We keep getting asked by school clubs and parents for a small desktop robot arm with a gripper, something a ten-year-old can drive by hand to learn how joints work together. No computer or phone: you turn a knob, and a joint goes to the matching position and stays there. Four knobs is as many as a beginner can follow. I'd plan on 150 arms a year.

It should pick up dice, sweets and small blocks, up to 20 g. The jaws should close on anything from a sheet of paper handed to it up to a 25 mm block, and hold flat sides squarely. I want at least 180 mm from the shoulder to the fingertips when it's stretched out, and at least 150° of turn from side to side. It has to hold 20 g stretched out for half a minute, and it mustn't tip over in any direction it can turn to. It isn't bolted or clamped to anything, it just stands on the desk. The base can take up to 200 x 110 mm of desk, and the whole thing should stay under 600 g so that a child can carry it.

It runs from the 12 V, 2 A adapter we already stock, with a 5.5 x 2.1 mm barrel plug, centre positive. Use is indoors, in rooms up to 35 °C. Kids will stall it and wear it out, so a teacher must be able to change any motor with an ordinary screwdriver, without breaking glue joints.

# The design

**1. What the brief asks of the joints**

The worst case is the arm level, stretched out, with 20 g in the jaws. The links below give 214 mm from shoulder to fingertip, so a load in the middle of the 8 mm jaws adds 0.2 N x 0.21 m = 0.042 N m at the shoulder. The arm's own weight adds an estimated 0.114 N m, which makes 0.156 N m. This moment sizes the shoulder motor and decides whether the product tips.

**2. Four knobs, so four powered joints**

Turn, shoulder, elbow and jaws get the motors. A powered wrist would need a fifth knob. Its 13 g motor, 121 mm from the shoulder, would also add 0.016 N m, over a third of what the payload adds. So the wrist is tilted by hand and clamped by an M3 screw.

Each joint is a hobby servo, which holds a commanded angle by itself. Three are MG90S size, 0.18 N m. At the shoulder that type would work at 87% of stall, so the shoulder gets an MG92B with the same lugs and 0.3 N m: 52%. The elbow's levers are 65.5 mm shorter. The payload and two motors beyond it weigh 0.46 N, which takes off at least 0.46 N x 65.5 mm = 0.03 N m. That leaves at most 0.126 N m, 70% of stall, and the smaller type serves.

The knobs sit on 10 k potentiometers with 300° of travel. These give an absolute position, and their friction holds the setting. With 14 mm knobs at 25 x 24 mm pitch, fingers have 10 mm between them.

**3. Keeping it upright**

The moment of 0.16 N m moves the centre of mass of a 5.2 N product about 30 mm sideways. A foot widened to the 110 mm limit, without ballast, would gain at most 8.5 mm x 3.4 N = 0.03 N m, half of what the weights below give. A counterweight on the arm would load the shoulder servo's bearing. I keep the foot at 93 mm and put two 95 g steel weights in the tower beside the base servo.

The weights' common centre lies at least 33 mm inside any line between neighbouring feet, so they supply 1.86 N x 33 mm = 0.06 N m. The estimated reserve with 20 g sideways is 0.05 N m, so without them the arm would tip. Four rubber feet stand at 41 mm radius and two at the box's end.

**4. Turning without bending the servo's shaft**

A turret carried by the base servo alone would put the whole 0.16 N m on a 4.8 mm spline. Instead, a 62 mm disc runs on an acetal ring, 58 mm outside and 52 mm inside. At 27.5 mm mean radius the ring takes about 6 N. Its drag, with a friction of 0.25, is 0.04 N m of the servo's 0.18.

The ring is cut from 0.8, 1 or 1.2 mm sheet, whichever lets the disc just bear when the hub screw is tight.

**5. Links hung on one side**

Shoulder and elbow are each carried by the servo's own bearing. A second bearing opposite would be stiffer, but needs a fork round each servo. Turret and forearm both lie behind the upper arm, which brings the gripper's centreline back to 3 mm from the tower's axis.

Shoulder to elbow is 65.5 mm, and elbow to wrist 56 mm. The servo outputs occupy the joint axes, so the leads can't pass through them. They loop outside, then go down a 12 x 6 mm duct in the turret, inside the ring.

**6. Jaws that stay parallel**

Two fingers hinged at their roots would be simpler. At 60 mm long, gripping a 25 mm block, each would stand 12° off parallel and tend to push a smooth sweet out. So each finger rides on a crank and an equal link, 22.5 mm long. Two gear sectors of module 1.25, with five teeth each, make the cranks swing together.

The cranks swing from 9° (shut) to 60°, which opens the jaws 32 mm. When shut they are still 26° from dead centre, so the servo can be sent past shut to pinch paper.

At that end, crank and link lie only 6.3 mm apart while the finger is 38 mm long, so pivot play grows sixfold at the tip. A printed fit of 0.3 mm would become 1.8 mm from one pivot. The pivots are therefore reamed to 4 mm and run on 3.97 mm brass sleeves.

The gripper's current is limited to 0.2 A of its 0.7 A stall. That leaves about 0.05 N m, or 0.05 / (2 x 0.022) = 1.1 N at each jaw. With a friction of 0.3, 20 g needs 0.33 N.

**7. Motors that come out again**

The servo's lug holes are so near its case that a tapping screw could split the print. Each lug is bolted with an M2 x 6 screw into a nut in a slot, and the servo's case shuts the nut in. No thread is cut in plastic there. The lid has two screws and a hook. It slides 2.5 mm away from the tower and lifts off with the arm in place, which frees the plugs.

A cable tie round the leads would have to be cut and renewed at each change. So a hook-and-loop strap, 10 mm wide, holds them to a post in the base and opens by hand. Its back is glued to the post's flat side and stays there.

**Making 150 a year**

- There are thirteen printed shapes, and moulds for each would not pay at this volume. Filament printing it is.
- PLA for the structure: it is stiff, and it softens near 55 °C, 20 °C above the warmest room. PETG for the knobs, which are less brittle for it round their set screws.
- Base: foot on the bed, 2 mm box walls, an 11.5 mm window that can be bridged.
- Turret: disc on the bed, so that its running face is smooth.
- Upper arm and forearm: printed lying, so that the layers run along the link.
- Gears, links and fingers: fine layers; gears and links solid; running holes reamed.
- Weights and thrust ring: laser-cut. Sleeves: sawn from 5/32 inch tube, all 9.2 mm long.
- Controller board: FR4, 66 x 42 mm, with socket, fuse, reverse-polarity guard, 5 V converter, current limiting and microcontroller. Only the bare board is in the model yet; these parts must still be laid out on it.
- Bought: servos with horns, potentiometers, screws, nuts, feet, strap and leads.

**Order of assembly**

1. Push the nuts into the base and fit its servo from below. Add feet, weights, strap, board and thrust ring.
2. Screw a horn under the turret, set it on the base servo and fit the centre screw. Fit the shoulder servo.
3. Screw two horns into the upper arm and fit it. Add the forearm with its servo.
4. Build the gripper on its bracket: nuts, servo, gears and links with their sleeves and screws, then the fingers with theirs. Clamp it to the wrist.
5. Fit potentiometers and knobs to the lid.
6. Lead the cables down the duct, strap them to the post in the base, plug them in and trim the joints. Slide the lid on and screw it down.

**Check against the brief**

- Four knobs, each commanding a position: met while the power is on, except where the firmware stops the arm short of desk and base.
- Reach of 180 mm: met; with the wrist straight, 214 mm with jaws shut and 203 mm fully open. With the wrist at 49° and the jaws open it is still 190 mm.
- Turn of 150°: met; 180°, or 171° after a 9° trim.
- Paper to 25 mm: the opening is met, at 32 mm less about 1.5 mm of play. Pinching paper and squareness are to be tested.
- Grip on dice, sweets and blocks of 20 g: met; 1.1 N at each jaw, where 0.33 N is needed.
- 20 g held for half a minute: to be tested. I estimate 45 s before the current limit folds the arm to cool.
- No tipping: to be tested. The estimate leaves the centre of mass 10 mm inside the feet; about 50 g would tip it.
- Base within 200 x 110 mm: met; 171.5 x 93 mm.
- Under 600 g: met; 515 g, of which 190 g is ballast.
- Adapter: power met; 20 W at most, of 24 W. The plug's body is to be tried in the 11.5 mm window.
- 35 °C: to be tested with the servos warm from work. The PLA has 20 °C in hand, but not in a hot car.
- Motor change by screwdriver: met. Every servo is bolted, no glue is broken, and the strap round the leads opens by hand. For the one in the base, the upper arm has to come off first, because its hub covers the turret's centre screw.

Weak spots still open:

- Switched off, the arm may sink, since only gear friction holds it. The buyer has yet to say whether it must stay up then; if so, shoulder and elbow need a brake.
- The firmware's limits that keep the gripper off desk and base hold for the wrist as shipped, at 49°. At another tilt only the current limit protects the arm. Before release, the limits must be set for every tilt, or the wrist's range narrowed.
- With turn, shoulder and elbow stalled together, their supply sags to about 4.5 V. The board's converter must be sized for their 2.6 A at 5 V.
- Two unloaded skins are only 0.9 mm thick: over the base servo's screw slots and over the potentiometers' tabs. If a trial print leaves gaps there, cradle and lid must be made thicker.

design.py (build123d, millimetres) builds the pieces and their assembly, and ends with product, the parts list, where each made piece names the folder of its shop programs. Its other words: bodies: what moves as one, the first standing still; joins: how the copies of a body hold; joints: a tree, each at 0 in the pose drawn; stops: copies that meet at the end of a range; loops: pins that close a linkage; couples: gears, screws, belts and cables; cables: drawn only; order: each copy with the way it comes from, and how far; show: about six seconds of the product at work; carries: the load of its use; yearly: how many are made in a year; spec: the ratings, loads, sizes and flows of such a product. Part 1 of 2:

FILE: design.py
"""Desktop robot arm: printed links, four micro servos, geared parallel gripper, four control knobs."""
from math import acos, asin, atan2, cos, degrees, pi, radians, sin, sqrt, tan

from build123d import *


UP = (Align.CENTER, Align.CENTER, Align.MIN)
DOWN = (Align.CENTER, Align.CENTER, Align.MAX)
SUB = Mode.SUBTRACT
PLAY = 0.3  # between printed faces that pass each other
PILOT = {1.5: 1.2, 2.2: 1.7, 2.9: 2.3, 3: 2.4}  # for tapping screws
M3_HOLE, NUT_FLATS, NUT_H, LOCK_NUT_H = 3.4, 5.5, 2.4, 4
SLEEVE_D, SLEEVE_WALL = 3.97, 0.4  # the gripper's pivots run on sleeves of 5/32 inch brass tube
PIVOT_HOLE, PLATE_HOLE = 4, 3.1  # reamed and drilled after printing, so that the jaws have little play

# Micro servo, MG90S size; z = 0 is the face of its lugs, the output points up
SERVO_L, SERVO_W, SERVO_MID = 22.8, 12.2, 5.3
LUG_SPAN, LUG_PITCH, LUG_T = 32, 28, 2.5
SERVO_BOTTOM, CASE_TOP, CAP_TOP, SPLINE_TOP = -18.5, 4, 10, 14
DEEP_SERVO_BOTTOM = -21  # the shoulder has the stronger MG92B, with the same lugs and a deeper case
CAP_D, SMALL_CAP_D, SMALL_CAP_X, SPLINE_D = 11.8, 5.5, 6, 4.8
LEAD_X, LEAD_RISE = SERVO_MID - SERVO_L / 2, 4
LUGS = [Pos(SERVO_MID, 0) * Rot(0, 0, turn) * Pos(-LUG_PITCH / 2, 0) for turn in (0, 180)]  # their holes; x points to the case
M2_HOLE, M2_FLATS, M2_NUT_H, LUG_NUT_Z = 2.2, 4, 1.6, 1.6  # the lugs are bolted: so near the case, a tapping screw could split the print
HORN_TOP, HORN_H, HORN_T, HORN_HUB, HORN_L, HORN_TIP, HORN_HOLE_X = 15.3, 4.7, 1.5, 7, 16, 4.5, 5.7
HORN_HOLES = [(-HORN_HOLE_X, 0), (HORN_HOLE_X, 0)]
HORN_ROOM = 0.15
HORN_COVER = 3  # plastic between a covered horn and its screw's head

# Base and lid
BOX_X, BOX_W, BOX_H, BOX_R, WALL = -125, 48, 29.6, 4, 2
TOWER_D, FOOT_D, FOOT_T = 63, 93, 2
FLARE_X, JUNCTION = -47, 109  # the sides flare out from here, and meet the tower at this angle
WINDOW_X, WINDOW_Z, WINDOW = -60, 14, 11.5
LID_T, LID_X0, LID_X1, LID_CLIP = 2.4, -123.5, -12.5, 3
DECK = BOX_H + LID_T
LID_SCREWS = [(-39, s * 18.5) for s in (-1, 1)]
LID_CUT_R = 30.5  # the lid ends just under the turret's disc
HOOK_X, HOOK_W, HOOK, LID_SLIDE = -117, 6, 1.5, 2.5  # the lid unhooks away from the tower, which also frees it from the disc
FLOOR, TOWER_BORE, DOOR_W, DOOR_H = 3, 54, 18, 18
BASE_SERVO_Z, CRADLE_TOP, STRAP_POST = 20.8, 26, (-38, 8.3)  # the post's flat side, which the strap is glued to
STRAP_W, STRAP_T, STRAP_Z, STRAP_ROOM = 10, 1.5, 17, (6.6, 5.8)  # hook-and-loop strap round the servos' leads
RING_D, RING_BORE, RING_T = 58, 52, 1  # thrust ring under the turret
WEIGHT_R, WEIGHT_Y, WEIGHT_CORNER, WEIGHT_T = TOWER_BORE / 2 - 0.4, 9.1, 2, 19.05  # steel ballast beside the base servo
PAD_D, PAD_T, SOLE = 8, 1, 0.6  # sunk rubber feet, on which the base stands SOLE above the desk
PAD_R, PAD_ANGLES, PAD_INSET = 41, (-100, -35, 35, 100), 6.5  # four at the foot's rim, two at the box's end
PADS = [(PAD_R * cos(radians(a)), PAD_R * sin(radians(a))) for a in PAD_ANGLES] + [(BOX_X + PAD_INSET, s * (BOX_W / 2 - PAD_INSET)) for s in (-1, 1)]

# Knobs on 16 mm potentiometers (bush M7 x 0.75, flatted 6 mm shaft)
KNOBS = [(x, y) for x in (-111, -86) for y in (-12, 12)]
KNOB_D, KNOB_H, KNOB_Z, KNOB_TURN = 14, 16, DECK + 0.6, 300
POT_D, POT_H, POT_TAB_Y, POT_LUG_X, POT_LUG_PITCH = 16.5, 8.5, 7.8, 12.5, 5
BUSH_D, BUSH_H, SHAFT_D, SHAFT_H, SHAFT_FLAT, FLAT_L = 7, 5.5, 6, 15, 1.5, 7
SET_SCREW_Z, SET_NUT_Y = 8.5, 1.8  # the set screw bears on the flat

# Controller board
BOARD_X, BOARD_L, BOARD_W, BOARD_R, BOARD_Z, BOARD_T = -77, 66, 42, 2, 6, 1.6
BOARD_HOLES = [(s * (BOARD_L / 2 - 3.5), t * (BOARD_W / 2 - 3.5)) for s in (-1, 1) for t in (-1, 1)]
PIN_PITCH = 2.54
SERVO_HEADERS = [(10 + 4 * k, 14) for k in range(4)]
KNOB_PLUG = [(28.5, -10.5 + 2.5 * k) for k in range(6)]  # JST XH: ground, 5 V and the four wipers

# Turret
DISC_D, DISC_T, DISC_Z = 62, 3, DECK + 0.4
BOSS_D, BOSS_TOP_D, BOSS_TOP = 27, 21, 40
FACE_Y, UPRIGHT_T, UPRIGHT_R = 3, 21, 3
SHOULDER_X, SHOULDER_Z, HEAD_R = 7, 89, 14.5
LEG_X0, LEG_X1, LEG_LEAN, KNEE_Z, KNEE_R, THROAT_R = -19, 15, 27, 64, 14, 10
DUCT_X, DUCT_Y, DUCT_W, DUCT_T, DUCT_TOP = -4, 20.5, 12, 6, 52  # the leads pass down inside the thrust ring
SEAT = 5.6  # a servo's lugs lie this far behind the face that its output passes through

# Upper arm and forearm
UPPER_L, HUB_D, HUB_T, HUB_GAP = 65.5, 26, 20, 0.4
DISH_D, DISH_DEPTH, HORN_SKEW = 21.5, 7, -10
BEAM_T, BEAM_BEVEL = 18, 3.5
FORE_L, FORE_T, FORE_END_D, WRIST_NUT_SEAT = 56, 10.6, 20, 4.8
SCOOP_X, SCOOP_R, SCOOP_DEPTH = 32, 9, 6

# Gripper; x runs from the wrist to the fingertips, z = 0 is the top of the bracket's plate
WRIST_D, WRIST_W, WRIST_L, PLATE_T = 20, 13, 34, 10
MODULE, TEETH, BACKLASH = 1.25, 14, 0.3
GEAR_X, GEAR_Y, GEAR_T = 32, MODULE * TEETH / 2, 6
LINK_X, LINK_Y, CRANK_L, EYE_R, WAIST = 45.5, 4.5, 22.5, 3.5, 1.2
TONGUE_T, CHEEK_T = 3.6, 5
FINGER_L, JAW_L, JAW_IN = 38, 8, 8  # deep jaws, which shut well before the links reach dead centre
JAW_TOE = 0.1  # the tips meet first, and the faces lie flat once the play is taken up
FINGER_T = TONGUE_T + 2 * PLAY + 2 * CHEEK_T
GRIP_SERVO_Z = PLAY + GEAR_T - HORN_COVER - HORN_TOP
KNUCKLE = (LINK_X - GEAR_X, LINK_Y - GEAR_Y)  # from a finger's crank pivot to its link pivot
SLEEVE_L = FINGER_T - CHEEK_T  # through a fork's upper cheek, down to the lower one
PIVOT_TOP = GEAR_T + 2 * PLAY  # the screws tighten on their sleeves, clear of gear and links
GRIP_HORN, NUT_SEAT = -32, 5.1

YAW, SHOULDER_ANGLE, ELBOW_ANGLE, WRIST_ANGLE, CRANK_ANGLE = 13, 138.5, -117, 49, 39
WRIST_ENDS = (-63.5, 104)  # the bracket meets the forearm
TRAVEL = {"turn": (-90, 90), "shoulder": (-10, 170), "elbow": (-125, 55), "grip": (degrees(asin((JAW_IN - LINK_Y) / CRANK_L)), 60)}


def polar(r, angle):
    return Vector(r * cos(radians(angle)), r * sin(radians(angle)))


def prism(sketch, z0, z1, mode=Mode.ADD):
    """Extrudes a flat outline from z0 to z1 in the part that is being built."""
    extrude(sketch.moved(Pos(0, 0, z0)), amount=z1 - z0, dir=(0, 0, 1), mode=mode)


# ---------------------------------------------------------------- shared outlines

def servo_outline(length, room=0):
    with BuildSketch() as s:
        with Locations((SERVO_MID, 0)):
            RectangleRounded(length + 2 * room, SERVO_W + 2 * room, (2 if length > SERVO_L else 0.5) + room)
    return s.sketch


def cap_outline(room=0):
    with BuildSketch() as s:
        Circle(CAP_D / 2 + room)
        with Locations((SMALL_CAP_X, 0)):
            Circle(SMALL_CAP_D / 2 + room)
    return s.sketch


def horn_outline(room=0):
    with BuildSketch() as s:
        Circle(HORN_HUB / 2 + room)
        SlotOverall(HORN_L + 2 * room, HORN_TIP + 2 * room)
    return s.sketch


def lug_nut_room():
    # Slots for a lug's M2 screw and nut; they open into the servo's pocket, where its case shuts the nut in
    reach, flats = (LUG_PITCH - SERVO_L) / 2, M2_FLATS + 0.1
    with BuildPart() as p:
        Cylinder(M2_HOLE / 2, CASE_TOP + PLAY, align=UP)
        Box(reach, M2_HOLE, CASE_TOP + PLAY, align=(Align.MIN, Align.CENTER, Align.MIN))
        with BuildSketch(Plane.XY.offset(LUG_NUT_Z)):
            add(hexagon(flats))
            Rectangle(reach, flats, align=(Align.MIN, Align.CENTER))
        extrude(amount=M2_NUT_H + PLAY)
    return p.part


def servo_room(behind):
    # Pocket for an MG90S-size servo that goes in output first
    with BuildPart() as p:
        prism(servo_outline(LUG_SPAN, 0.2), -behind, 0)
        prism(servo_outline(SERVO_L, 0.25), 0, CASE_TOP + PLAY)
        prism(cap_outline(PLAY), 0, HORN_TOP - 3)
        with Locations(*LUGS):
            add(lug_nut_room())
    return p.part


def covered_horn_room():
    # Pocket that takes a horn from below, with the pilot holes of its two screws; z = 0 at the horn's top
    with BuildPart() as p:
        prism(horn_outline(HORN_ROOM), -HORN_H, 0)
        Cylinder(1.4, HORN_COVER, align=UP)
        with Locations(*HORN_HOLES):
            Cylinder(PILOT[1.5] / 2, HORN_COVER + 1, align=UP)
        # Two steps that let the roof print as straight bridges
        Box(2.8, HORN_HUB, 0.3, align=UP)
        Box(2.8, 2.8, 0.6, align=UP)
    return p.part


def hexagon(flats):
    with BuildSketch() as s:
        RegularPolygon(flats / 2, 6, major_radius=False)
    return s.sketch


def spline_outline():
    """The servo's 20 serrations."""
    with BuildSketch() as s:
        Polygon(*[polar(SPLINE_D / 2 - 0.25 * (k % 2), 9 * k) for k in range(40)], align=None)
    return s.sketch


# ---------------------------------------------------------------- base

def box_outline(inset=0):
    """The long box, flaring out to the tower."""
    side, end = BOX_W / 2 - inset, BOX_X + inset
    meet = polar(TOWER_D / 2 - inset, JUNCTION)
    with BuildSketch() as s:
        with BuildLine():
            Polyline(meet, (meet.X, 0), (end, 0), (end, side))
            FilletPolyline((end, side), (FLARE_X, side), meet, radius=80)
        make_face()
        mirror(about=Plane.XZ)
        fillet(s.vertices().group_by(Axis.X)[0], BOX_R - inset)
    return s.sketch


def make_base():
    with BuildPart() as p:
        with Locations((0, 0, SOLE)):
            Cylinder(FOOT_D / 2, FOOT_T, align=UP)
        fillet(p.edges().sort_by(Axis.Z)[-1], 1.2)
        prism(box_outline(), SOLE, BOX_H)
        prism(box_outline(WALL), FLOOR, BOX_H, SUB)
        # Tower, stepped in for the lid, with a short rib at the foot of each crease
        with Locations((0, 0, SOLE)):
            Cylinder(TOWER_D / 2, DECK - SOLE, align=UP)
        with Locations((polar(TOWER_D / 2, JUNCTION).X, 0, BOX_H)):
            Box(TOWER_D, 2 * TOWER_D, LID_T, align=(Align.MAX, Align.CENTER, Align.MIN), mode=SUB)
        with Locations(*[polar(TOWER_D / 2, s * JUNCTION) + (0, 0, SOLE + FOOT_T) for s in (-1, 1)]):
            Cone(1.2, 0.5, 8, align=UP)
        # Its collar, bore and seat for the thrust ring, and the pointed door that the leads pass through
        with Locations((0, 0, DECK)):
            Cylinder(LID_CUT_R - 0.2, LID_T, align=DOWN)
            CounterBoreHole(TOWER_BORE / 2, RING_D / 2 + 0.1, DECK - DISC_Z + RING_T, DECK - FLOOR)
        with BuildSketch(Plane.YZ):
            Polygon((-DOOR_W / 2, FLOOR), (DOOR_W / 2, FLOOR), (DOOR_W / 2, DOOR_H), (0, DOOR_H + DOOR_W / 2), (-DOOR_W / 2, DOOR_H), align=None)
        extrude(amount=-TOWER_D / 2 - 1, mode=SUB)
        # Window for the supply's 5.5 x 2.1 barrel plug, with a bevelled rim
        with Locations((WINDOW_X, -BOX_W / 2, WINDOW_Z)):
            Box(WINDOW, 3 * WALL, WINDOW, mode=SUB)
        chamfer(p.faces().filter_by(Plane.XZ).sort_by(Axis.Y)[0].inner_wires()[0].edges(), 0.5)
        # Columns and hooked post that hold the lid
        for x, y in LID_SCREWS:
            with Locations(Pos(x, y, FLOOR) * Rot(0, 0, 90 if y > 0 else -90)):
                Cylinder(3.5, BOX_H - FLOOR, align=UP)
                Box(6, WALL, BOX_H - FLOOR, align=(Align.MIN, Align.CENTER, Align.MIN))
            with Locations((x, y, BOX_H)):
                Hole(PILOT[2.9] / 2, 9)
        with BuildSketch(Plane.XZ):
            with Locations((HOOK_X, BOX_H)):
                Polygon((0, 0), (0, -1), (HOOK, -1 - HOOK), (HOOK, FLOOR - BOX_H), (6, FLOOR - BOX_H), (6, 0), align=None)
        extrude(amount=HOOK_W / 2, both=True)
        # Bosses of the board
        with Locations(*[(BOARD_X + x, y, BOARD_Z) for x, y in BOARD_HOLES]):
            Cylinder(2.75, BOARD_Z - FLOOR, align=DOWN)
            Cylinder(PILOT[2.2] / 2, BOARD_Z, align=DOWN, mode=SUB)
        # Cradle of the base servo, which goes in from below, and the way out for its lead and plug
        prism(servo_outline(LUG_SPAN, 2.6), FLOOR, CRADLE_TOP)
        prism(servo_outline(LUG_SPAN, 0.2), 0, BASE_SERVO_Z, SUB)
        prism(servo_outline(SERVO_L, 0.25), 0, CRADLE_TOP, SUB)
        with Locations(*[Pos(0, 0, BASE_SERVO_Z) * lug for lug in LUGS]):
            add(lug_nut_room(), mode=SUB)
        with Locations((SERVO_MID - LUG_SPAN / 2, 0, FLOOR)):
            Box(8, 9, 7, align=UP, mode=SUB)
        # Post that the servos' leads are strapped to, and recesses of the feet
        with Locations((*STRAP_POST, FLOOR)):
            Box(8, 4, DOOR_H, align=(Align.CENTER, Align.MIN, Align.MIN))
        with Locations(*PADS):
            Cylinder(PAD_D / 2 + 0.2, PAD_T, align=UP, mode=SUB)
    return p.part


def make_weight():
    with BuildPart() as p:
        with BuildSketch() as plan:
            Circle(WEIGHT_R)
            split(bisect_by=Plane.ZX.offset(WEIGHT_Y))
            fillet(plan.vertices(), WEIGHT_CORNER)
        extrude(amount=WEIGHT_T)
    return p.part


def make_thrust_ring():
    # Taken from 0.8, 1 or 1.2 sheet, whichever lets the disc just bear with its hub screw tight
    with BuildPart() as p:
        Cylinder(RING_D / 2, RING_T, align=UP)
        Hole(RING_BORE / 2)
    return p.part


def make_lid():
    with BuildPart() as p:
        with BuildSketch() as plan:
            with Locations((LID_X0, 0)):
                Rectangle(LID_X1 - LID_X0, TOWER_D, align=(Align.MIN, Align.CENTER))
            chamfer(plan.vertices().group_by(Axis.X)[0], (TOWER_D - BOX_W) / 2 + LID_CLIP)
            fillet(plan.vertices().group_by(Axis.X)[0], 3)
            add(box_outline(), mode=Mode.INTERSECT)
            Circle(LID_CUT_R, mode=SUB)
        extrude(amount=LID_T)
        chamfer(p.edges().group_by(Axis.Z)[0].group_by(Axis.X)[-1], LID_T / 2)
        with Locations(*LID_SCREWS):
            Hole(M3_HOLE / 2)
        # Holes for the potentiometers' bushes and locating tabs
        with Locations(*KNOBS):
            Hole(7.5 / 2)
            with Locations((0, POT_TAB_Y)):
                Box(3, 1.6, 1.5, align=UP, mode=SUB)
        with BuildSketch(Plane.XZ):
            with Locations((HOOK_X - 0.2, 0)):
                Polygon((-3, 0), (-3, -4), (HOOK, -4), (HOOK, -1 - HOOK), (0, -1), (0, 0), align=None)
        extrude(amount=HOOK_W / 2, both=True)
    return p.part


def make_knob():
    r, floor = KNOB_D / 2, BOX_H + SHAFT_H - KNOB_Z
    with BuildPart() as p:
        # Skirt, barrel, top ring and sunk top
        with BuildSketch(Plane.XZ):
            Polygon((0, 0), (r - 0.3, 0), (r - 0.3, 3.7), (r, 4), (r, KNOB_H - 2.6), (r - 0.6, KNOB_H - 2), (r - 0.4, KNOB_H - 1.6),
                    (r - 0.4, KNOB_H - 0.5), (r - 0.9, KNOB_H), (r - 1.5, KNOB_H), (r - 2, KNOB_H - 0.5), (0, KNOB_H - 0.5), align=None)
        revolve(axis=Axis.Z)
        with Locations((0, r - 1, KNOB_H)):
            Box(0.8, 3, 1, mode=SUB)  # pointer notch
        # Room for the panel nut, and the bore
        with BuildSketch(Plane.XZ):
            Polygon((0, 0), (5.5, 0), (5.5, 1.8), (3.3, 4), (0, 4), align=None)
        revolve(axis=Axis.Z, mode=SUB)
        Cylinder(SHAFT_D / 2 + 0.15, floor, align=UP, mode=SUB)
        # Set screw's hole, and the slot that its nut slides up
        with Locations(Pos(0, 0, SET_SCREW_Z) * Rot(-90, 0, 0)):
            Cylinder(M3_HOLE / 2, KNOB_D, align=UP, mode=SUB)
        Box(NUT_FLATS + 0.2, SET_NUT_Y + NUT_H, floor, align=(Align.CENTER, Align.MIN, Align.MIN), mode=SUB)
    return p.part


def make_board():
    with BuildPart() as p:
        with BuildSketch():
            RectangleRounded(BOARD_L, BOARD_W, BOARD_R)
            with Locations(*BOARD_HOLES):
                Circle(2.7 / 2, mode=SUB)
        extrude(amount=BOARD_T)
    return p.part


# ---------------------------------------------------------------- arm

SHOULDER_PLACE = Pos(SHOULDER_X, FACE_Y, SHOULDER_Z) * Rot(90, 0, 0)  # on the turret; z points out of the upright's face
SHOULDER_SERVO = Pos(0, 0, -SEAT) * Rot(0, 0, 225)
HORN_SEAT = HORN_TOP - HORN_T - SEAT  # where a horn's arms lie in a hub


def upright_outline():
    """A leg that leans back, a neck that leans forward, and the round head."""
    head, along, across = Vector(SHOULDER_X, SHOULDER_Z), polar(1, 90 + LEG_LEAN), polar(1, LEG_LEAN)
    rear, front = Vector(LEG_X0, DISC_Z + DISC_T), Vector(LEG_X1, DISC_Z + DISC_T)
    knee = rear + along * ((KNEE_Z - rear.Y) / along.Y)
    neck = head - knee
    nape = head + polar(HEAD_R, 90 + degrees(atan2(neck.Y, neck.X) + asin(HEAD_R / neck.length)))
    rise = (head - front).dot(along) - sqrt((HEAD_R + THROAT_R) ** 2 - ((head - front).dot(across) - THROAT_R) ** 2)
    throat = front + along * rise
    chin = head + (throat + across * THROAT_R - head).normalized() * HEAD_R
    with BuildSketch() as s:
        with BuildLine():
            FilletPolyline(rear - along * 9, knee, nape, radius=KNEE_R)
            ThreePointArc(nape, head + Vector(HEAD_R, 0), chin)
            TangentArc(throat, chin, tangent=along)
            Polyline(throat, front - along * 9, rear - along * 9)
        make_face()
    return s.sketch


def make_turret():
    with BuildPart() as p:
        with BuildSketch(Plane.XZ.offset(-FACE_Y)):
            add(upright_outline())
        extrude(amount=-UPRIGHT_T)
        fillet([e for e in p.edges() if e.bounding_box().size.Y < 1 and e.center().Z > DISC_Z], UPRIGHT_R)
        split(bisect_by=Plane.XY.offset(DISC_Z + 1))
        # Curved guard across the throat; the top of its opening is pointed
        with BuildSketch(Plane.XZ.offset(-FACE_Y - 1.5)):
            with BuildLine():
                ThreePointArc((13.5, 78), (7.5, 61), (6, 45))
                Line((6, 45), (4.5, 45))
                ThreePointArc((4.5, 45), (6, 61), (8.6, 70))
                Polyline((8.6, 70), (2, 78), (13.5, 78))
            make_face()
        extrude(amount=3 - UPRIGHT_T)
        # Disc and conical boss
        with BuildSketch(Plane.XZ):
            Polygon((0, DISC_Z), (DISC_D / 2, DISC_Z), (DISC_D / 2, DISC_Z + DISC_T - 0.5), (DISC_D / 2 - 0.5, DISC_Z + DISC_T),
                    (BOSS_D / 2, DISC_Z + DISC_T), (BOSS_TOP_D / 2, BOSS_TOP), (0, BOSS_TOP), align=None)
        revolve(axis=Axis.Z)
        with Locations((0, 0, BASE_SERVO_Z + HORN_TOP)):
            add(covered_horn_room(), mode=SUB)
            with Locations((0, 0, HORN_COVER)):
                Cylinder(3.6, 4, align=UP, mode=SUB)
        # Duct of the leads, from the upright's back down through the disc
        with BuildSketch(Plane.YZ.offset(DUCT_X)):
            with Locations((DUCT_Y - DUCT_T / 2, 0)):
                Polygon((0, DISC_Z), (DUCT_T, DISC_Z), (DUCT_T, DISC_Z + DISC_T), (DUCT_T + 1, DISC_Z + DISC_T + 1),
                        (DUCT_T + 1, DUCT_TOP), (0, DUCT_TOP - DUCT_T - 2), align=None)
        extrude(amount=DUCT_W / 2, both=True, mode=SUB)
        with Locations(SHOULDER_PLACE * SHOULDER_SERVO):
            add(servo_room(UPRIGHT_T), mode=SUB)
    return p.part


def beam_outline(lower, upper):
    """Between two arcs from hub to hub, each given by its offset at the hubs and in the middle."""
    with BuildSketch() as s:
        with BuildLine():
            for end, middle in (lower, upper):
                ThreePointArc((0, end), (UPPER_L / 2, middle), (UPPER_L, end))
            for x in (0, UPPER_L):
                Line((x, lower[0]), (x, upper[0]))
        make_face()
    return s.sketch


HUBS = [Pos(x, 0) * Rot(0, 0, HORN_SKEW) for x in (0, UPPER_L)]

def make_upper_arm():
    face = HUB_GAP + HUB_T
    with BuildPart() as p:
        # Curved beam with bevelled edges
        beam = beam_outline((12.5, 4), (-9, -13))
        prism(beam, HUB_GAP, HUB_GAP + BEAM_T - BEAM_BEVEL)
        loft([Pos(0, 0, HUB_GAP + BEAM_T - BEAM_BEVEL) * beam, Pos(0, 0, HUB_GAP + BEAM_T) * beam_outline((7, 1), (-3, -7))], ruled=True)
        for hub in HUBS:
            with Locations(hub * Pos(0, 0, face)):
                Cylinder(HUB_D / 2, HUB_T, align=DOWN)
                Cone(HORN_HUB / 2 + 1, DISH_D / 2, DISH_DEPTH, align=DOWN, mode=SUB)
            prism(hub * horn_outline(HORN_ROOM), HORN_SEAT, face, SUB)
            prism(hub * horn_outline(0.9), HORN_SEAT + HORN_T, face, SUB)
            # Room for the servo's cap, the horn's hub and the horn's two screws
            with Locations(hub):
                Cylinder(SMALL_CAP_X + SMALL_CAP_D / 2 + 0.4, CAP_TOP - SEAT + 0.6, align=UP, mode=SUB)
                Cylinder(HORN_HUB / 2 + HORN_ROOM, face, align=UP, mode=SUB)
                with Locations(*HORN_HOLES):
                    Cylinder(PILOT[1.5] / 2, face, align=UP, mode=SUB)
        chamfer(p.faces().filter_by(Plane.XY).group_by(Axis.Z)[-1].edges().filter_by(lambda e: e.radius > DISH_D / 2 + 1), 0.4)
    return p.part


def make_forearm():
    r0, r1 = HUB_D / 2 + 0.3, FORE_END_D / 2
    taper = degrees(acos((r0 - r1) / FORE_L))
    end = Vector(FORE_L, 0)
    with BuildPart() as p:
        with BuildSketch():
            with BuildLine():
                ThreePointArc(polar(r0, taper), (-r0, 0), polar(r0, -taper))
                ThreePointArc(end + polar(r1, taper), end + Vector(r1, 0), end + polar(r1, -taper))
                for angle in (taper, -taper):
                    Line(polar(r0, angle), end + polar(r1, angle))
            make_face()
        extrude(amount=-FORE_T)
        fillet(p.edges().group_by(Axis.Z)[-1], 1.8)
        # Half-round scoop in the face
        with Locations((SCOOP_X, 0)):
            Cone(SCOOP_R - SCOOP_DEPTH, SCOOP_R, SCOOP_DEPTH, arc_size=180, rotation=(0, 0, -90), align=(Align.CENTER, Align.MIN, Align.MAX), mode=SUB)
        with Locations((0, 0, -SEAT)):
            add(servo_room(FORE_T), mode=SUB)
        # Wrist screw, and the pocket of its nut
        with Locations(end):
            Hole(M3_HOLE / 2)
        prism(Pos(end) * hexagon(NUT_FLATS + 0.2), -FORE_T, -WRIST_NUT_SEAT, SUB)
    return p.part


# ---------------------------------------------------------------- gripper

GRIP_SERVO = Pos(GEAR_X, GEAR_Y, GRIP_SERVO_Z) * Rot(0, 0, 180)
PLATE_PIVOTS = [(GEAR_X, -GEAR_Y), (LINK_X, -LINK_Y), (LINK_X, LINK_Y)]
WRIST_SEAT = WRIST_W - 2.6


def make_bracket():
    r, nose, far = WRIST_D / 2, LINK_X + 4.5, GEAR_Y + SERVO_W / 2 + 2.2
    with BuildPart() as p:
        # Plate, deeper on the side of the servo
        with BuildSketch() as plan:
            Polygon((8, -WRIST_W), (WRIST_L, -WRIST_W), (WRIST_L + 3, -10), (nose, -10), (nose, 9), (nose - 7, far), (16, far), (8, 12), align=None)
            fillet(plan.vertices().filter_by_position(Axis.X, nose - 8, nose), 4)
        extrude(amount=GRIP_SERVO_Z)
        with Locations((0, 0, -PLATE_T)):
            Box(2 * nose, WRIST_W, PLATE_T, align=(Align.CENTER, Align.MAX, Align.MAX), mode=SUB)
        with Locations(Rot(-90, 0, 0)):
            Cylinder(FORE_END_D / 2 + 0.5, far, align=UP, mode=SUB)
        # Round wrist lug, blended into the plate
        with BuildSketch(Plane.XZ) as lug:
            Circle(r)
            Rectangle(WRIST_L, PLATE_T, align=(Align.MIN, Align.MAX))
            fillet(lug.vertices().sort_by_distance((r, 0, 0))[0], 12)
        extrude(amount=WRIST_W)
        with Locations(Rot(90, 0, 0) * Pos(0, 0, WRIST_W)):
            CounterBoreHole(M3_HOLE / 2, 3.1, WRIST_W - WRIST_SEAT, WRIST_W)
        with Locations((WRIST_L + 3, -WRIST_W, -PLATE_T)):
            Box(8, 6, 8, rotation=(0, 45, 0), mode=SUB)  # the lug's clipped corner
        # Curved fin under the nose
        with BuildSketch(Plane.XZ.offset(10)):
            with BuildLine():
                Polyline((36, -16), (36, -9), (45, -9), (51, -13))
                TangentArc((51, -13), (50.5, -16), tangent=(6, -4))
                RadiusArc((50.5, -16), (41.5, -22), -12)
                RadiusArc((41.5, -22), (39, -22), 1.5)
                Line((39, -22), (36, -16))
            make_face()
        extrude(amount=-2.4)
        with Locations(GRIP_SERVO):
            add(servo_room(1), mode=SUB)
            # The pocket's far wall is bevelled to print without support
            with Locations((SERVO_MID, -SERVO_W / 2 - 0.25, CASE_TOP + PLAY)):
                Box(SERVO_L + 0.5, 8, 8, rotation=(-45, 0, 0), align=(Align.CENTER, Align.MIN, Align.MAX), mode=SUB)
        # Pivots, with seats for their sleeves and pockets for their lock nuts
        for pivot in PLATE_PIVOTS:
            with Locations(pivot):
                CounterBoreHole(PLATE_HOLE / 2, (PIVOT_HOLE + 0.1) / 2, SLEEVE_L - PIVOT_TOP, PLATE_T)
            prism(Pos(pivot) * hexagon(NUT_FLATS + 0.2), GRIP_SERVO_Z, -NUT_SEAT, SUB)
    return p.part


def tooth_outline():
    """One involute tooth, 20 degrees, on the x axis."""
    pitch = MODULE * TEETH / 2
    base, tip, root = pitch * cos(radians(20)), pitch + MODULE, pitch - 1.25 * MODULE
    involute = lambda r: tan(acos(base / r)) - acos(base / r)
    half = lambda r: degrees((pi * MODULE - BACKLASH) / 4 / pitch + involute(pitch) - involute(r))
    radii = [base + (tip - base) * (k / 5) ** 2 for k in range(6)]
    with BuildSketch() as s:
        with BuildLine():
            for side in (1, -1):
                Spline(*[polar(r, side * half(r)) for r in radii])
            Line(polar(tip, half(tip)), polar(tip, -half(tip)))
            Polyline(polar(base, half(base)), polar(root - 0.5, half(base)), polar(root - 0.5, -half(base)), polar(base, -half(base)))
        make_face()
    return s.sketch


def gear_crank(phase):
    """Toothed hub and crank of the far side; the arm stands off its inner side to pass the link."""
    with BuildPart() as p:
        with BuildSketch():
            Circle(GEAR_Y - 1.25 * MODULE)
            with PolarLocations(0, 5, -90 - CRANK_ANGLE + (phase - 2) * 360 / TEETH, 5 * 360 / TEETH):
                add(tooth_outline())
            Polygon((0, -WAIST), (CRANK_L, -WAIST), (CRANK_L + 0.5, EYE_R - 0.1), (1, 7), align=None)
            with Locations((CRANK_L, 0)):
                Circle(EYE_R)
        extrude(amount=GEAR_T)
        with Locations((CRANK_L, 0, TONGUE_T)):
            Cylinder(EYE_R + 1.8, GEAR_T, align=UP, mode=SUB)
        with Locations((CRANK_L, 0)):
            Hole(PIVOT_HOLE / 2)
    return p.part


def make_drive_gear():
    with BuildPart() as p:
        add(gear_crank(0))
        with BuildSketch():
            SlotOverall(HORN_L + 3.4, 9, rotation=GRIP_HORN)
        extrude(amount=GEAR_T)
        with Locations(Pos(0, 0, GEAR_T - HORN_COVER) * Rot(0, 0, GRIP_HORN)):
            add(covered_horn_room(), mode=SUB)
    return p.part


def make_driven_gear():
    with BuildPart() as p:
        add(mirror(gear_crank(0.5), Plane.XZ, mode=Mode.PRIVATE))
        Hole(PIVOT_HOLE / 2)
    return p.part


def make_far_link():
    """Forked round the finger's tongue, and hollowed on its outer side to pass the crank's knuckle."""
    bottom, top = -PLAY - CHEEK_T, FINGER_T - PLAY - CHEEK_T
    with BuildPart() as p:
        with BuildSketch(Plane.XY.offset(bottom)):
            with BuildLine():
                ThreePointArc((0, EYE_R), (-EYE_R, 0), (0, -EYE_R))
                Line((0, -EYE_R), (CRANK_L, -EYE_R))
                ThreePointArc((CRANK_L, -EYE_R), (CRANK_L + EYE_R, 0), (CRANK_L, EYE_R))
                ThreePointArc((CRANK_L, EYE_R), (CRANK_L / 2, WAIST - 0.1), (0, EYE_R))
            make_face()
        extrude(amount=FINGER_T)
        with BuildSketch(Plane.XZ):
            Polygon((-4, 0), (8.5, 0), (15, bottom), (27, bottom), (27, top), (15, top), (4, GEAR_T), (-4, GEAR_T), align=None)
            with Locations((CRANK_L, TONGUE_T / 2)):
                Rectangle(2 * EYE_R + 2, TONGUE_T + 2 * PLAY, mode=SUB)
        extrude(amount=2 * EYE_R, both=True, mode=Mode.INTERSECT)
        Hole(PIVOT_HOLE / 2)
        with Locations((CRANK_L, 0, top)):
            CounterBoreHole(PILOT[3] / 2, PIVOT_HOLE / 2, CHEEK_T + PLAY)
    return p.part


def make_near_link():
    return mirror(make_far_link(), Plane.XZ)


def make_finger():
    """The far one. The origin is the crank's pivot, midway through; the jaw faces -y."""
    kx, ky = KNUCKLE
    jaw, heel = ky - JAW_IN, FINGER_L - JAW_L
    with BuildPart() as p:
        with BuildSketch():
            Polygon((0, -EYE_R + 0.2), (7, -2.2), (kx - 2, -1.2), (kx + 2, ky - 1.5), (heel - 3.5, ky - 1.5), (heel, jaw + JAW_TOE), (FINGER_L, jaw),
                    (FINGER_L, jaw + 7), (20, 1.8), (kx + 1.5, 1.8), (kx, 1.3), (kx - 1.5, 1.8), (0, EYE_R - 0.1), align=None)
            with Locations((0, 0), KNUCKLE):
                Circle(EYE_R)
        extrude(amount=FINGER_T / 2, both=True)
        chamfer(p.edges().filter_by(Plane.XY).filter_by_position(Axis.X, kx + 8, FINGER_L), 0.5)
        # Fork for the crank, and tongue for the link
        Box(2 * EYE_R + 3, 12, TONGUE_T + 2 * PLAY, mode=SUB)
        for z, align in ((TONGUE_T / 2, UP), (-TONGUE_T / 2, DOWN)):
            with Locations((kx, ky, z)):
                Cylinder(EYE_R + PLAY, FINGER_T, align=align, mode=SUB)
        with Locations((0, 0, FINGER_T / 2)):
            CounterBoreHole(PILOT[3] / 2, PIVOT_HOLE / 2, CHEEK_T + PLAY)
        with Locations(KNUCKLE):
            Hole(PIVOT_HOLE / 2)
    return p.part


def make_near_finger():
    return mirror(make_finger(), Plane.XZ)


def make_sleeve():
    with BuildPart() as p:
        Cylinder(SLEEVE_D / 2, SLEEVE_L, align=DOWN)
        Hole(SLEEVE_D / 2 - SLEEVE_WALL)
    return p.part


# ---------------------------------------------------------------- bought parts

def make_servo(bottom=SERVO_BOTTOM):
    with BuildPart() as p:
        prism(servo_outline(SERVO_L), bottom, CASE_TOP)
        prism(servo_outline(LUG_SPAN), -LUG_T, 0)
        prism(cap_outline(), CASE_TOP, CAP_TOP)
        for z in (bottom + LEAD_RISE, -LUG_T - 1.5):  # seams of the three-part case
            prism(servo_outline(SERVO_L, 1) - servo_outline(SERVO_L, -0.3), z, z + 0.4, SUB)
        with Locations(*LUGS):
            Hole(2.3 / 2)
        with Locations((0, 0, CAP_TOP)):
            Hole(SPLINE_D / 2 + 0.03, 8)
    return p.part


def make_servo_output():
    with BuildPart() as p:
        with Locations((0, 0, CAP_TOP)):
            Cylinder(SPLINE_D / 2, 8, align=DOWN)
        prism(spline_outline(), CAP_TOP, SPLINE_TOP)
        with Locations((0, 0, SPLINE_TOP)):
            Hole(2.5 / 2, 5.5)
    return p.part


def make_horn():
    # The horn that comes with the servo, drawn with its arms already snipped to length
    with BuildPart() as p:
        prism(horn_outline(), HORN_TOP - HORN_T, HORN_TOP)
        with Locations((0, 0, HORN_TOP)):
            Cylinder(HORN_HUB / 2, HORN_H, align=DOWN)
        prism(spline_outline(), CAP_TOP, SPLINE_TOP, SUB)
        Hole(2.7 / 2)
        with Locations(*HORN_HOLES):
            Hole(1.6 / 2)
    return p.part


def make_potentiometer():
    with BuildPart() as p:
        Cylinder(POT_D / 2, POT_H, align=DOWN)
        Cylinder(BUSH_D / 2, BUSH_H, align=UP)
        with Locations((0, POT_TAB_Y - 0.2)):
            Box(2.6, 1, 1.2, align=UP)
        with Locations((0, 0, -1.5)):
            Box(POT_LUG_X + 1, 15, 1.2, align=(Align.MIN, Align.CENTER, Align.MAX))
        with Locations(*[(POT_LUG_X, k * POT_LUG_PITCH, -2) for k in (-1, 0, 1)]):
            Box(0.5, 2, 5, align=DOWN)
        with Locations((0, 0, BUSH_H)):
            Hole(SHAFT_D / 2 + 0.03, BUSH_H + 4)
    return p.part


def make_pot_shaft():
    with BuildPart() as p:
        with Locations((0, 0, SHAFT_H)):
            Cylinder(SHAFT_D / 2, SHAFT_H + 4, align=DOWN)
        with Locations((0, SHAFT_FLAT, SHAFT_H)):
            Box(SHAFT_D, SHAFT_D, FLAT_L, align=(Align.CENTER, Align.MIN, Align.MAX), mode=SUB)
    return p.part


def make_nut(d, flats, height, collar=0):
    with BuildPart() as p:
        prism(hexagon(flats), 0, height - collar)
        Cylinder(flats / 2 - 0.2, height, align=UP)
        Hole(d / 2)
    return p.part


def make_screw(d, length, head_d, head_h, point=0):
    """Pan head with a cross recess; tapping screws have a point."""
    with BuildPart() as p:
        Cylinder(head_d / 2, head_h, align=UP)
        fillet(p.edges().sort_by(Axis.Z)[-1], head_h / 2)
        with Locations((0, 0, head_h)):
            for turn in (0, 90):
                Box(0.55 * head_d, 0.13 * head_d, head_h, rotation=(0, 0, turn), mode=SUB)
        Cylinder(d / 2, length - point, align=DOWN)
        if point:
            with Locations((0, 0, -length)):
                Cone(0.1 * d, d / 2, point, align=UP)
    return p.part


def make_tapping_screw(d, length):
    return make_screw(d, length, 1.9 * d, 0.83 * d, 0.8 * d)


def make_wrist_screw():
    with BuildPart() as p:
        Cylinder(5.5 / 2, 2, align=UP)
        with Locations((0, 0, 2)):
            Box(0.8, 6, 1.7, mode=SUB)
        Cylinder(3 / 2, 20, align=DOWN)
    return p.part


def make_foot():
    with BuildPart() as p:
        Cone(0.42 * PAD_D, PAD_D / 2, PAD_T, align=DOWN)
    return p.part


def make_strap():
    """Drawn closed, with its end lapped over the top; the origin is on the side that is glued to the post."""
    width, height = STRAP_ROOM
    with BuildPart() as p:
        with BuildSketch(Plane.YZ):
            with Locations((-width / 2 - STRAP_T, 0)):
                RectangleRounded(width + 2 * STRAP_T, height + 2 * STRAP_T, 1.5)
                with Locations((0, height / 2 + STRAP_T)):
                    Rectangle(width, 2 * STRAP_T)
                RectangleRounded(width, height, 0.5, mode=SUB)
        extrude(amount=STRAP_W / 2, both=True)
    return p.part


def make_set_screw():
    with BuildPart() as p:
        Cylinder(3 / 2, 5, align=DOWN)
        prism(hexagon(1.5), -2, 0, SUB)
    return p.part


# ---------------------------------------------------------------- places

FLIP = Rot(180, 0, 0)
TURRET = Rot(0, 0, YAW)
SHOULDER = TURRET * SHOULDER_PLACE
UPPER = SHOULDER * Rot(0, 0, SHOULDER_ANGLE)
FORE = UPPER * Pos(UPPER_L, 0) * Rot(0, 0, ELBOW_ANGLE)
WRIST = FORE * Pos(FORE_L, 0) * Rot(0, 0, WRIST_ANGLE)
HAND = WRIST * Rot(-90, 0, 0)
BOARD = Pos(BOARD_X, 0, BOARD_Z)
POTS = [Pos(x, y, BOX_H) for x, y in KNOBS]
SET_SCREWS = [Pos(x, y, KNOB_Z + SET_SCREW_Z) * Rot(-90, 0, 90) for x, y in KNOBS]

# Far side first, then near side
GEARS = [HAND * Pos(GEAR_X, s * GEAR_Y, PLAY) * Rot(0, 0, s * CRANK_ANGLE) for s in (1, -1)]
LINKS = [HAND * Pos(LINK_X, s * LINK_Y, PLAY) * Rot(0, 0, s * CRANK_ANGLE) for s in (1, -1)]
FINGERS = [gear * Pos(CRANK_L, 0, TONGUE_T / 2) * Rot(0, 0, -s * CRANK_ANGLE) for gear, s in zip(GEARS, (1, -1))]
KNUCKLES = [bar * Pos(CRANK_L, 0, (TONGUE_T + FINGER_T) / 2) for bar in GEARS + LINKS]
PIVOTS = [HAND * Pos(*pivot, PIVOT_TOP) for pivot in PLATE_PIVOTS]

# Base, shoulder, elbow, gripper
SERVOS = [Pos(0, 0, BASE_SERVO_Z), SHOULDER * SHOULDER_SERVO, FORE * Pos(0, 0, -SEAT), HAND * GRIP_SERVO]
HORNS = [TURRET * Pos(0, 0, BASE_SERVO_Z), *[UPPER * hub * Pos(0, 0, -SEAT) for hub in HUBS],
         GEARS[0] * Pos(0, 0, GRIP_SERVO_Z - PLAY) * Rot(0, 0, GRIP_HORN)]
LUG_SCREWS = [servo * lug * Pos(0, 0, -LUG_T) * FLIP for servo in SERVOS for lug in LUGS]
LUG_NUTS = [servo * lug * Pos(0, 0, LUG_NUT_Z) for servo in SERVOS for lug in LUGS]
HORN_SCREWS = [horn * (Pos(*hole, HORN_TOP) if n in (1, 2) else Pos(*hole, HORN_TOP - HORN_T) * FLIP) for n, horn in enumerate(HORNS) for hole in HORN_HOLES]

if __name__ == "__main__":
    servo, output, horn, knob = make_servo(), make_servo_output(), make_horn(), make_knob()
    weight, foot, sleeve, long_horn_screw = make_weight(), make_foot(), make_sleeve(), make_tapping_screw(1.5, 8)
    pot, pot_shaft, pot_nut = make_potentiometer(), make_pot_shaft(), make_nut(BUSH_D, 9, 2)
    set_screw, set_nut = make_set_screw(), make_nut(3, NUT_FLATS, NUT_H)
    lock_nut, pivot_screw = make_nut(3, NUT_FLATS, LOCK_NUT_H, LOCK_NUT_H - NUT_H), make_screw(3, 16, 5.6, 2.4)
    hub_screw, long_hub_screw = make_screw(2.5, 5, 5, 2.1), make_screw(2.5, 8, 5, 2.1)
    horn_screw, board_screw = make_tapping_screw(1.5, 4.5), make_tapping_screw(2.2, 6.5)
    servo_screw, servo_nut = make_screw(2, 6, 4, 1.6), make_nut(2, M2_FLATS, M2_NUT_H)
    lid_screw, knuckle_screw = make_tapping_screw(2.9, 9.5), make_tapping_screw(3, 16)
    assembly = Compound(children=[
        Location() * make_base(),  # Base-1
        *[Pos(*pad, PAD_T) * foot for pad in PADS],  # Foot
        *[Pos(0, 0, FLOOR) * Rot(0, 0, turn) * weight for turn in (0, 180)],  # Weight
        Pos(*STRAP_POST, STRAP_Z) * make_strap(),  # Strap-1
        Pos(0, 0, DISC_Z - RING_T) * make_thrust_ring(),  # Thrust ring-1
        Pos(0, 0, BOX_H) * make_lid(),  # Lid-1
        Pos(*LID_SCREWS[0], DECK) * lid_screw,  # Brass lid screw-1
        Pos(*LID_SCREWS[1], DECK) * lid_screw,  # Lid screw-1
        BOARD * make_board(),  # Board-1
        *[BOARD * Pos(*hole, BOARD_T) * board_screw for hole in BOARD_HOLES],  # Board screw
        *[place * pot for place in POTS],  # Potentiometer
        *[place * pot_shaft for place in POTS],  # Potentiometer shaft
        *[place * Pos(0, 0, LID_T) * pot_nut for place in POTS],  # Potentiometer nut
        *[Pos(x, y, KNOB_Z) * knob for x, y in KNOBS],  # Knob
        *[place * Pos(0, 0, SHAFT_FLAT + 5) * set_screw for place in SET_SCREWS],  # Set screw
        *[place * Pos(0, 0, SET_NUT_Y) * set_nut for place in SET_SCREWS],  # Knob nut
        TURRET * make_turret(),  # Turret-1
        UPPER * make_upper_arm(),  # Upper arm-1
        FORE * make_forearm(),  # Forearm-1
        HAND * make_bracket(),  # Gripper bracket-1
        GEARS[0] * make_drive_gear(),  # Drive gear-1
        GEARS[1] * make_driven_gear(),  # Driven gear-1
        LINKS[0] * make_far_link(),  # Far link-1
        LINKS[1] * make_near_link(),  # Near link-1
        FINGERS[0] * make_finger(),  # Finger-1
        FINGERS[1] * make_near_finger(),  # Near finger-1
        *[place * sleeve for place in KNUCKLES + PIVOTS],  # Sleeve
        *[SERVOS[n] * servo for n in (0, 2, 3)],  # Servo
        *[HORNS[n] * output for n in (0, 2, 3)],  # Servo output
        SERVOS[1] * make_servo(DEEP_SERVO_BOTTOM),  # Shoulder servo-1
        HORNS[1] * output,  # Shoulder servo output-1
        *[place * horn for place in HORNS],  # Horn
        *[place * servo_screw for place in LUG_SCREWS],  # Servo screw
        *[place * servo_nut for place in LUG_NUTS],  # Servo nut
        *[place * Pos(0, 0, HORN_TOP) * hub_screw for place in HORNS[1:3]],  # Hub screw
        *[place * Pos(0, 0, HORN_TOP + HORN_COVER) * long_hub_screw for place in HORNS[::3]],  # Long hub screw
        *[place * long_horn_screw for place in HORN_SCREWS[:2]],  # Long horn screw
        *[place * horn_screw for place in HORN_SCREWS[2:]],  # Horn screw
        WRIST * Pos(0, 0, WRIST_SEAT) * Rot(0, 0, 20) * make_wrist_screw(),  # Wrist screw-1
        FORE * Pos(FORE_L, 0, -WRIST_NUT_SEAT) * FLIP * lock_nut,  # Wrist nut-1
        *[place * pivot_screw for place in PIVOTS],  # Pivot screw
        *[HAND * Pos(*pivot, -NUT_SEAT) * FLIP * lock_nut for pivot in PLATE_PIVOTS],  # Pivot nut
        *[place * knuckle_screw for place in KNUCKLES],  # Knuckle screw
    ])


# ---------------------------------------------------------------- product

def at(place, *point):
    return list((place * Pos(*point or (0, 0, 0))).position)

def way(place, *direction):
    return list(Vector(at(place, *direction or (0, 0, 1))) - place.position)


def copies(name, *numbers):
    return [f"{name}-{n}" for n in numbers]


def hinge(name, on, moves, place, **more):
    return {"name": name, "type": "hinge", "on": on, "moves": moves, "at": at(place), "axis": way(place), **more}


def put(names, place=Location(), sign=1, travel=40):
    """A step that brings copies in along the z axis of a place."""
    return {"put": names, "from": way(place, 0, 0, sign), "travel": travel}


def put_nuts(*numbers):
    """Steps that bring the lugs' nuts down a servo's pocket and sideways into their slots."""
    return [{"put": [f"Servo nut-{n}"], "path": [way(LUG_NUTS[n - 1], 6, 0, 0), way(LUG_NUTS[n - 1], 0, 0, -40)]} for n in numbers]

def wire(route, d, colour):
    """One core through points, each (body, place, point)."""
    points = [Vector(at(place, *point)) for _, place, point in route]
    ways = [(b - a).normalized() for a, b in zip(points[:1] + points, points[1:] + points[-1:])]
    return {"d": d, "finish": colour, "through": [[r[0], list(p), list(w)] for r, p, w in zip(route, points, ways)]}


def ribbon(route):
    """Three cores side by side; each point of the route is (body, place, point, offset to the next core)."""
    return [wire([(body, place, Vector(point) + Vector(step) * k) for body, place, point, step in route], 1.2, colour)
            for k, colour in ((-1, "#4a2314 plastic"), (0, "#c8281a plastic"), (1, "#f0901c plastic"))]


def servo_leads():
    """Base, shoulder, elbow and gripper: slack loops outside the arm and in the tower, then through its door and past the post to the board."""
    # The plugs' housings and the extensions of the arm's three leads are left out
    flat, edge, upright = (0, 1.2, 0), (0.9, -0.8, 0), (0, 0, 1.2)
    leaves = lambda body, n, reach, bottom=SERVO_BOTTOM: [(body, SERVOS[n], (LEAD_X - x, 0, bottom + LEAD_RISE), flat) for x in (0, reach)]
    down = lambda x: [("turret", TURRET, (DUCT_X + x, DUCT_Y + y, z), (1.2, 0, 0)) for y, z in ((7, 48), (0, 39), (0, DISC_Z - 2))]
    # The gripper's lead has a spare turn behind the upright, which pays out as the arm stretches
    spare = [("turret", TURRET, p, (1.2, 0, 0)) for p in ((10, 40, 50), (9, 53, 57), (7, 53, 71), (5, 42, 72), (2, 37, 57))]
    inside = lambda *points: [("base", Location(), point, upright) for point in points]
    loop = lambda d: inside((-16 + d, 11 - d, 27), (-15 + d, -4, 28.5), (-9 + d, -17 - d, 27), (-18 - d, -12, 25), (-24, 3 - d, 17))
    tied = lambda n: inside(*[(STRAP_POST[0] + x, STRAP_POST[1] - STRAP_T - 1 - 1.3 * n, STRAP_Z) for x in (STRAP_W / 2, -STRAP_W / 2)]) + [("base", BOARD, (SERVO_HEADERS[n][0] + 4, 12, 21), flat)] \
        + [("base", BOARD, (*SERVO_HEADERS[n], z), (0, -PIN_PITCH, 0)) for z in (18, BOARD_T)]
    routes = [
        leaves("base", 0, 8) + inside((-25, 6, 12)) + tied(0),
        leaves("turret", 1, 4, DEEP_SERVO_BOTTOM) + [("turret", TURRET, p, edge) for p in ((18, 33.5, 90), (4, 33, 66))] + down(-4) + loop(0) + tied(1),
        leaves("forearm", 2, 2) + [("forearm", TURRET, p, (-0.4, -0.5, 1)) for p in ((-52, 24, 136), (-65, 23, 129))]
        + [("upper arm", TURRET, p, step) for p, step in (
            ((-79, 23, 111), (-1.1, -0.4, 0)), ((-68, 23, 96.5), (-0.2, -0.8, -0.8)), ((-27, 24, 105.5), (0, -1.1, -0.3)))]
        + [("turret", TURRET, p, step) for p, step in (
            ((8, 30, 114.5), (0, -1.1, 0.3)), ((30, 30, 116.5), (0.3, -1, 0.6)), ((47, 30, 88), (0.9, -0.8, 0)), ((37, 29, 66), (0.6, -0.6, -0.8)), ((12, 31, 58), edge))]
        + down(0) + loop(1.5) + tied(2),
        leaves("hand", 3, 3) + [("hand", HAND, p, (0, 0, -1.2)) for p in ((40, 19, -22), (16, 20, -25))]
        + [("forearm", TURRET, (46, 22, 146), edge), ("upper arm", TURRET, (42, 22, 112), edge)]
        + [("turret", TURRET, p, edge) for p in ((41, 22, 82), (31, 25, 66), (13, 28, 55))] + spare + down(4) + loop(3) + tied(3),
    ]
    return [core for route in routes for core in ribbon(route)]


def pot_leads():
    # Ground and 5 V run from pot to pot; they and the four wipers end in one keyed plug
    # They are drawn without the slack that lets the lid lie beside the box
    lug = lambda n, side: [("base", POTS[n], (POT_LUG_X, side * POT_LUG_PITCH, z)) for z in (-7, -10)]
    middle = lambda n, pin: [("base", Location(), (KNOBS[n][0] + POT_LUG_X + 6, 1.1 * pin - 3, 20))]
    plug = lambda pin: [("base", BOARD, (KNOB_PLUG[pin][0] - x, KNOB_PLUG[pin][1], z)) for x, z in ((10, 20), (0, 13), (0, BOARD_T))]
    cores = [wire(lug(n, 0) + middle(n, 2 + n) + plug(2 + n), 1, "yellow plastic") for n in range(4)]
    for pin, (side, colour) in enumerate(((1, "black plastic"), (-1, "red plastic"))):
        cores += [wire(lug(a, side) + lug(b, side)[::-1], 1, colour) for a, b in ((0, 1), (1, 3), (3, 2))]
        cores.append(wire(lug(2, side) + middle(2, pin) + plug(pin), 1, colour))
    return cores


def printed(folder, finish, material="PLA"):
    return {"folder": folder, "material": material, "finish": finish}


def knob_angle(axis, angle):
    """A knob's whole turn commands the whole range of its axis."""
    low, high = AXES[axis]
    return angle * KNOB_TURN / (high - low)


def command(seconds, **angles):
    return {"move": angles | {f"{axis} knob": knob_angle(axis, angle) for axis, angle in angles.items()}, "seconds": seconds}


AXES = {axis: [end - posed for end in TRAVEL[axis]] for axis, posed in zip(TRAVEL, (YAW, SHOULDER_ANGLE, ELBOW_ANGLE, CRANK_ANGLE))}
SHUT, OPEN = AXES["grip"]
BLACK, GREY, FOUR = "#161616 plastic", "#8c8e91 plastic", (1, 2, 3, 4)
SERVO = "micro servo MG90S, metal gears, 5 V 0.7 A, 0.18 N m, 180 degrees, with three-core lead"
STRONG_SERVO = "micro servo MG92B, metal gears, 5 V 1.2 A, 0.3 N m, 180 degrees, with three-core lead"
OUTPUT = {"finish": "brass", "material": "brass C360", "grams": 1,
          "threads": [{"male": False, "d": 2.5, "pitch": 0.45, "from": [0, 0, SPLINE_TOP], "to": [0, 0, SPLINE_TOP - 5.5]}]}
POT = "potentiometer 16 mm, 10 k linear 0.125 W, 300 degrees, with friction and end stops"

product = {
    "name": "Desktop servo arm",
    "yearly": 150,
    "pieces": {
        "Base": printed("base", BLACK),
        "Weight": {"folder": "weight", "material": "mild steel S235", "finish": "blackened steel"},
        "Thrust ring": {"folder": "thrust_ring", "material": "acetal (POM)", "finish": "black plastic"},
        "Lid": printed("lid", GREY),
        "Knob": printed("knob", "#0c0c0c plastic", "PETG"),
        "Turret": printed("turret", GREY),
        "Upper arm": printed("upper_arm", BLACK),
        "Forearm": printed("forearm", GREY),
        "Gripper bracket": printed("bracket", GREY),
        "Drive gear": printed("drive_gear", BLACK),
        "Driven gear": printed("driven_gear", GREY),
        "Far link": printed("far_link", GREY),
        "Near link": printed("near_link", GREY),
        "Finger": printed("finger", BLACK),
        "Near finger": printed("near_finger", BLACK),
        "Sleeve": {"folder": "sleeve", "material": "brass C260", "finish": "brass"},
        "Board": {"folder": "board", "material": "FR4", "finish": "black plastic"},
        "Servo": {"bought": SERVO, "finish": "#221c22 plastic", "material": "ABS", "grams": 12.4},
        "Servo output": {"bought": SERVO, **OUTPUT},
        "Shoulder servo": {"bought": STRONG_SERVO, "finish": "#221c22 plastic", "material": "ABS", "grams": 12.8},
        "Shoulder servo output": {"bought": STRONG_SERVO, **OUTPUT},
        "Horn": {"bought": "micro servo horn, two arms, 20 serrations", "finish": "black plastic", "material": "PA6", "grams": 0.3},
        "Potentiometer": {"bought": POT, "finish": "zinc steel", "material": "steel DC01", "grams": 5,
                          "threads": [{"male": True, "d": BUSH_D, "pitch": 0.75, "from": [0, 0, 0], "to": [0, 0, BUSH_H]}]},
        "Potentiometer shaft": {"bought": POT, "finish": "aluminium", "material": "aluminium 6061-T6", "grams": 1.3},
        "Potentiometer nut": {"bought": "panel nut M7 x 0.75, 9 across flats", "finish": "zinc steel", "material": "mild steel S235", "grams": 0.5,
                              "threads": [{"male": False, "d": BUSH_D, "pitch": 0.75, "from": [0, 0, 0], "to": [0, 0, 2]}]},
        "Wrist screw": {"bought": "slotted cheese head screw M3 x 20, ISO 1207", "finish": "zinc steel", "material": "mild steel S235", "grams": 1.3,
                        "threads": [{"male": True, "d": 3, "pitch": 0.5, "from": [0, 0, 0], "to": [0, 0, -20]}]},
        "Wrist nut": {"bought": "ISO10511 M3"},
        "Pivot screw": {"bought": "ISO7045 M3x16"},
        "Pivot nut": {"bought": "ISO10511 M3"},
        "Knuckle screw": {"bought": "TAPPING 3x16"},
        "Brass lid screw": {"bought": "TAPPING 2.9x9.5", "finish": "brass"},
        "Lid screw": {"bought": "TAPPING 2.9x9.5"},
        "Board screw": {"bought": "TAPPING 2.2x6.5"},
        "Servo screw": {"bought": "ISO7045 M2x6"},
        "Servo nut": {"bought": "ISO4032 M2"},
        "Horn screw": {"bought": "TAPPING 1.5x4.5", "finish": "blackened steel"},
        "Long horn screw": {"bought": "TAPPING 1.5x8"},
        # Hub screws are fitted with thread-locker, which the list leaves out
        "Hub screw": {"bought": "ISO7045 M2.5x5"},
        "Long hub screw": {"bought": "ISO7045 M2.5x8"},
        "Set screw": {"bought": "ISO4026 M3x5"},
        "Knob nut": {"bought": "ISO4032 M3"},
        "Foot": {"bought": "FOOT 8x1"},
        "Strap": {"bought": "hook-and-loop strap, back to back, 10 x 40 mm", "finish": "black plastic", "material": "PA6", "grams": 0.2},
    },
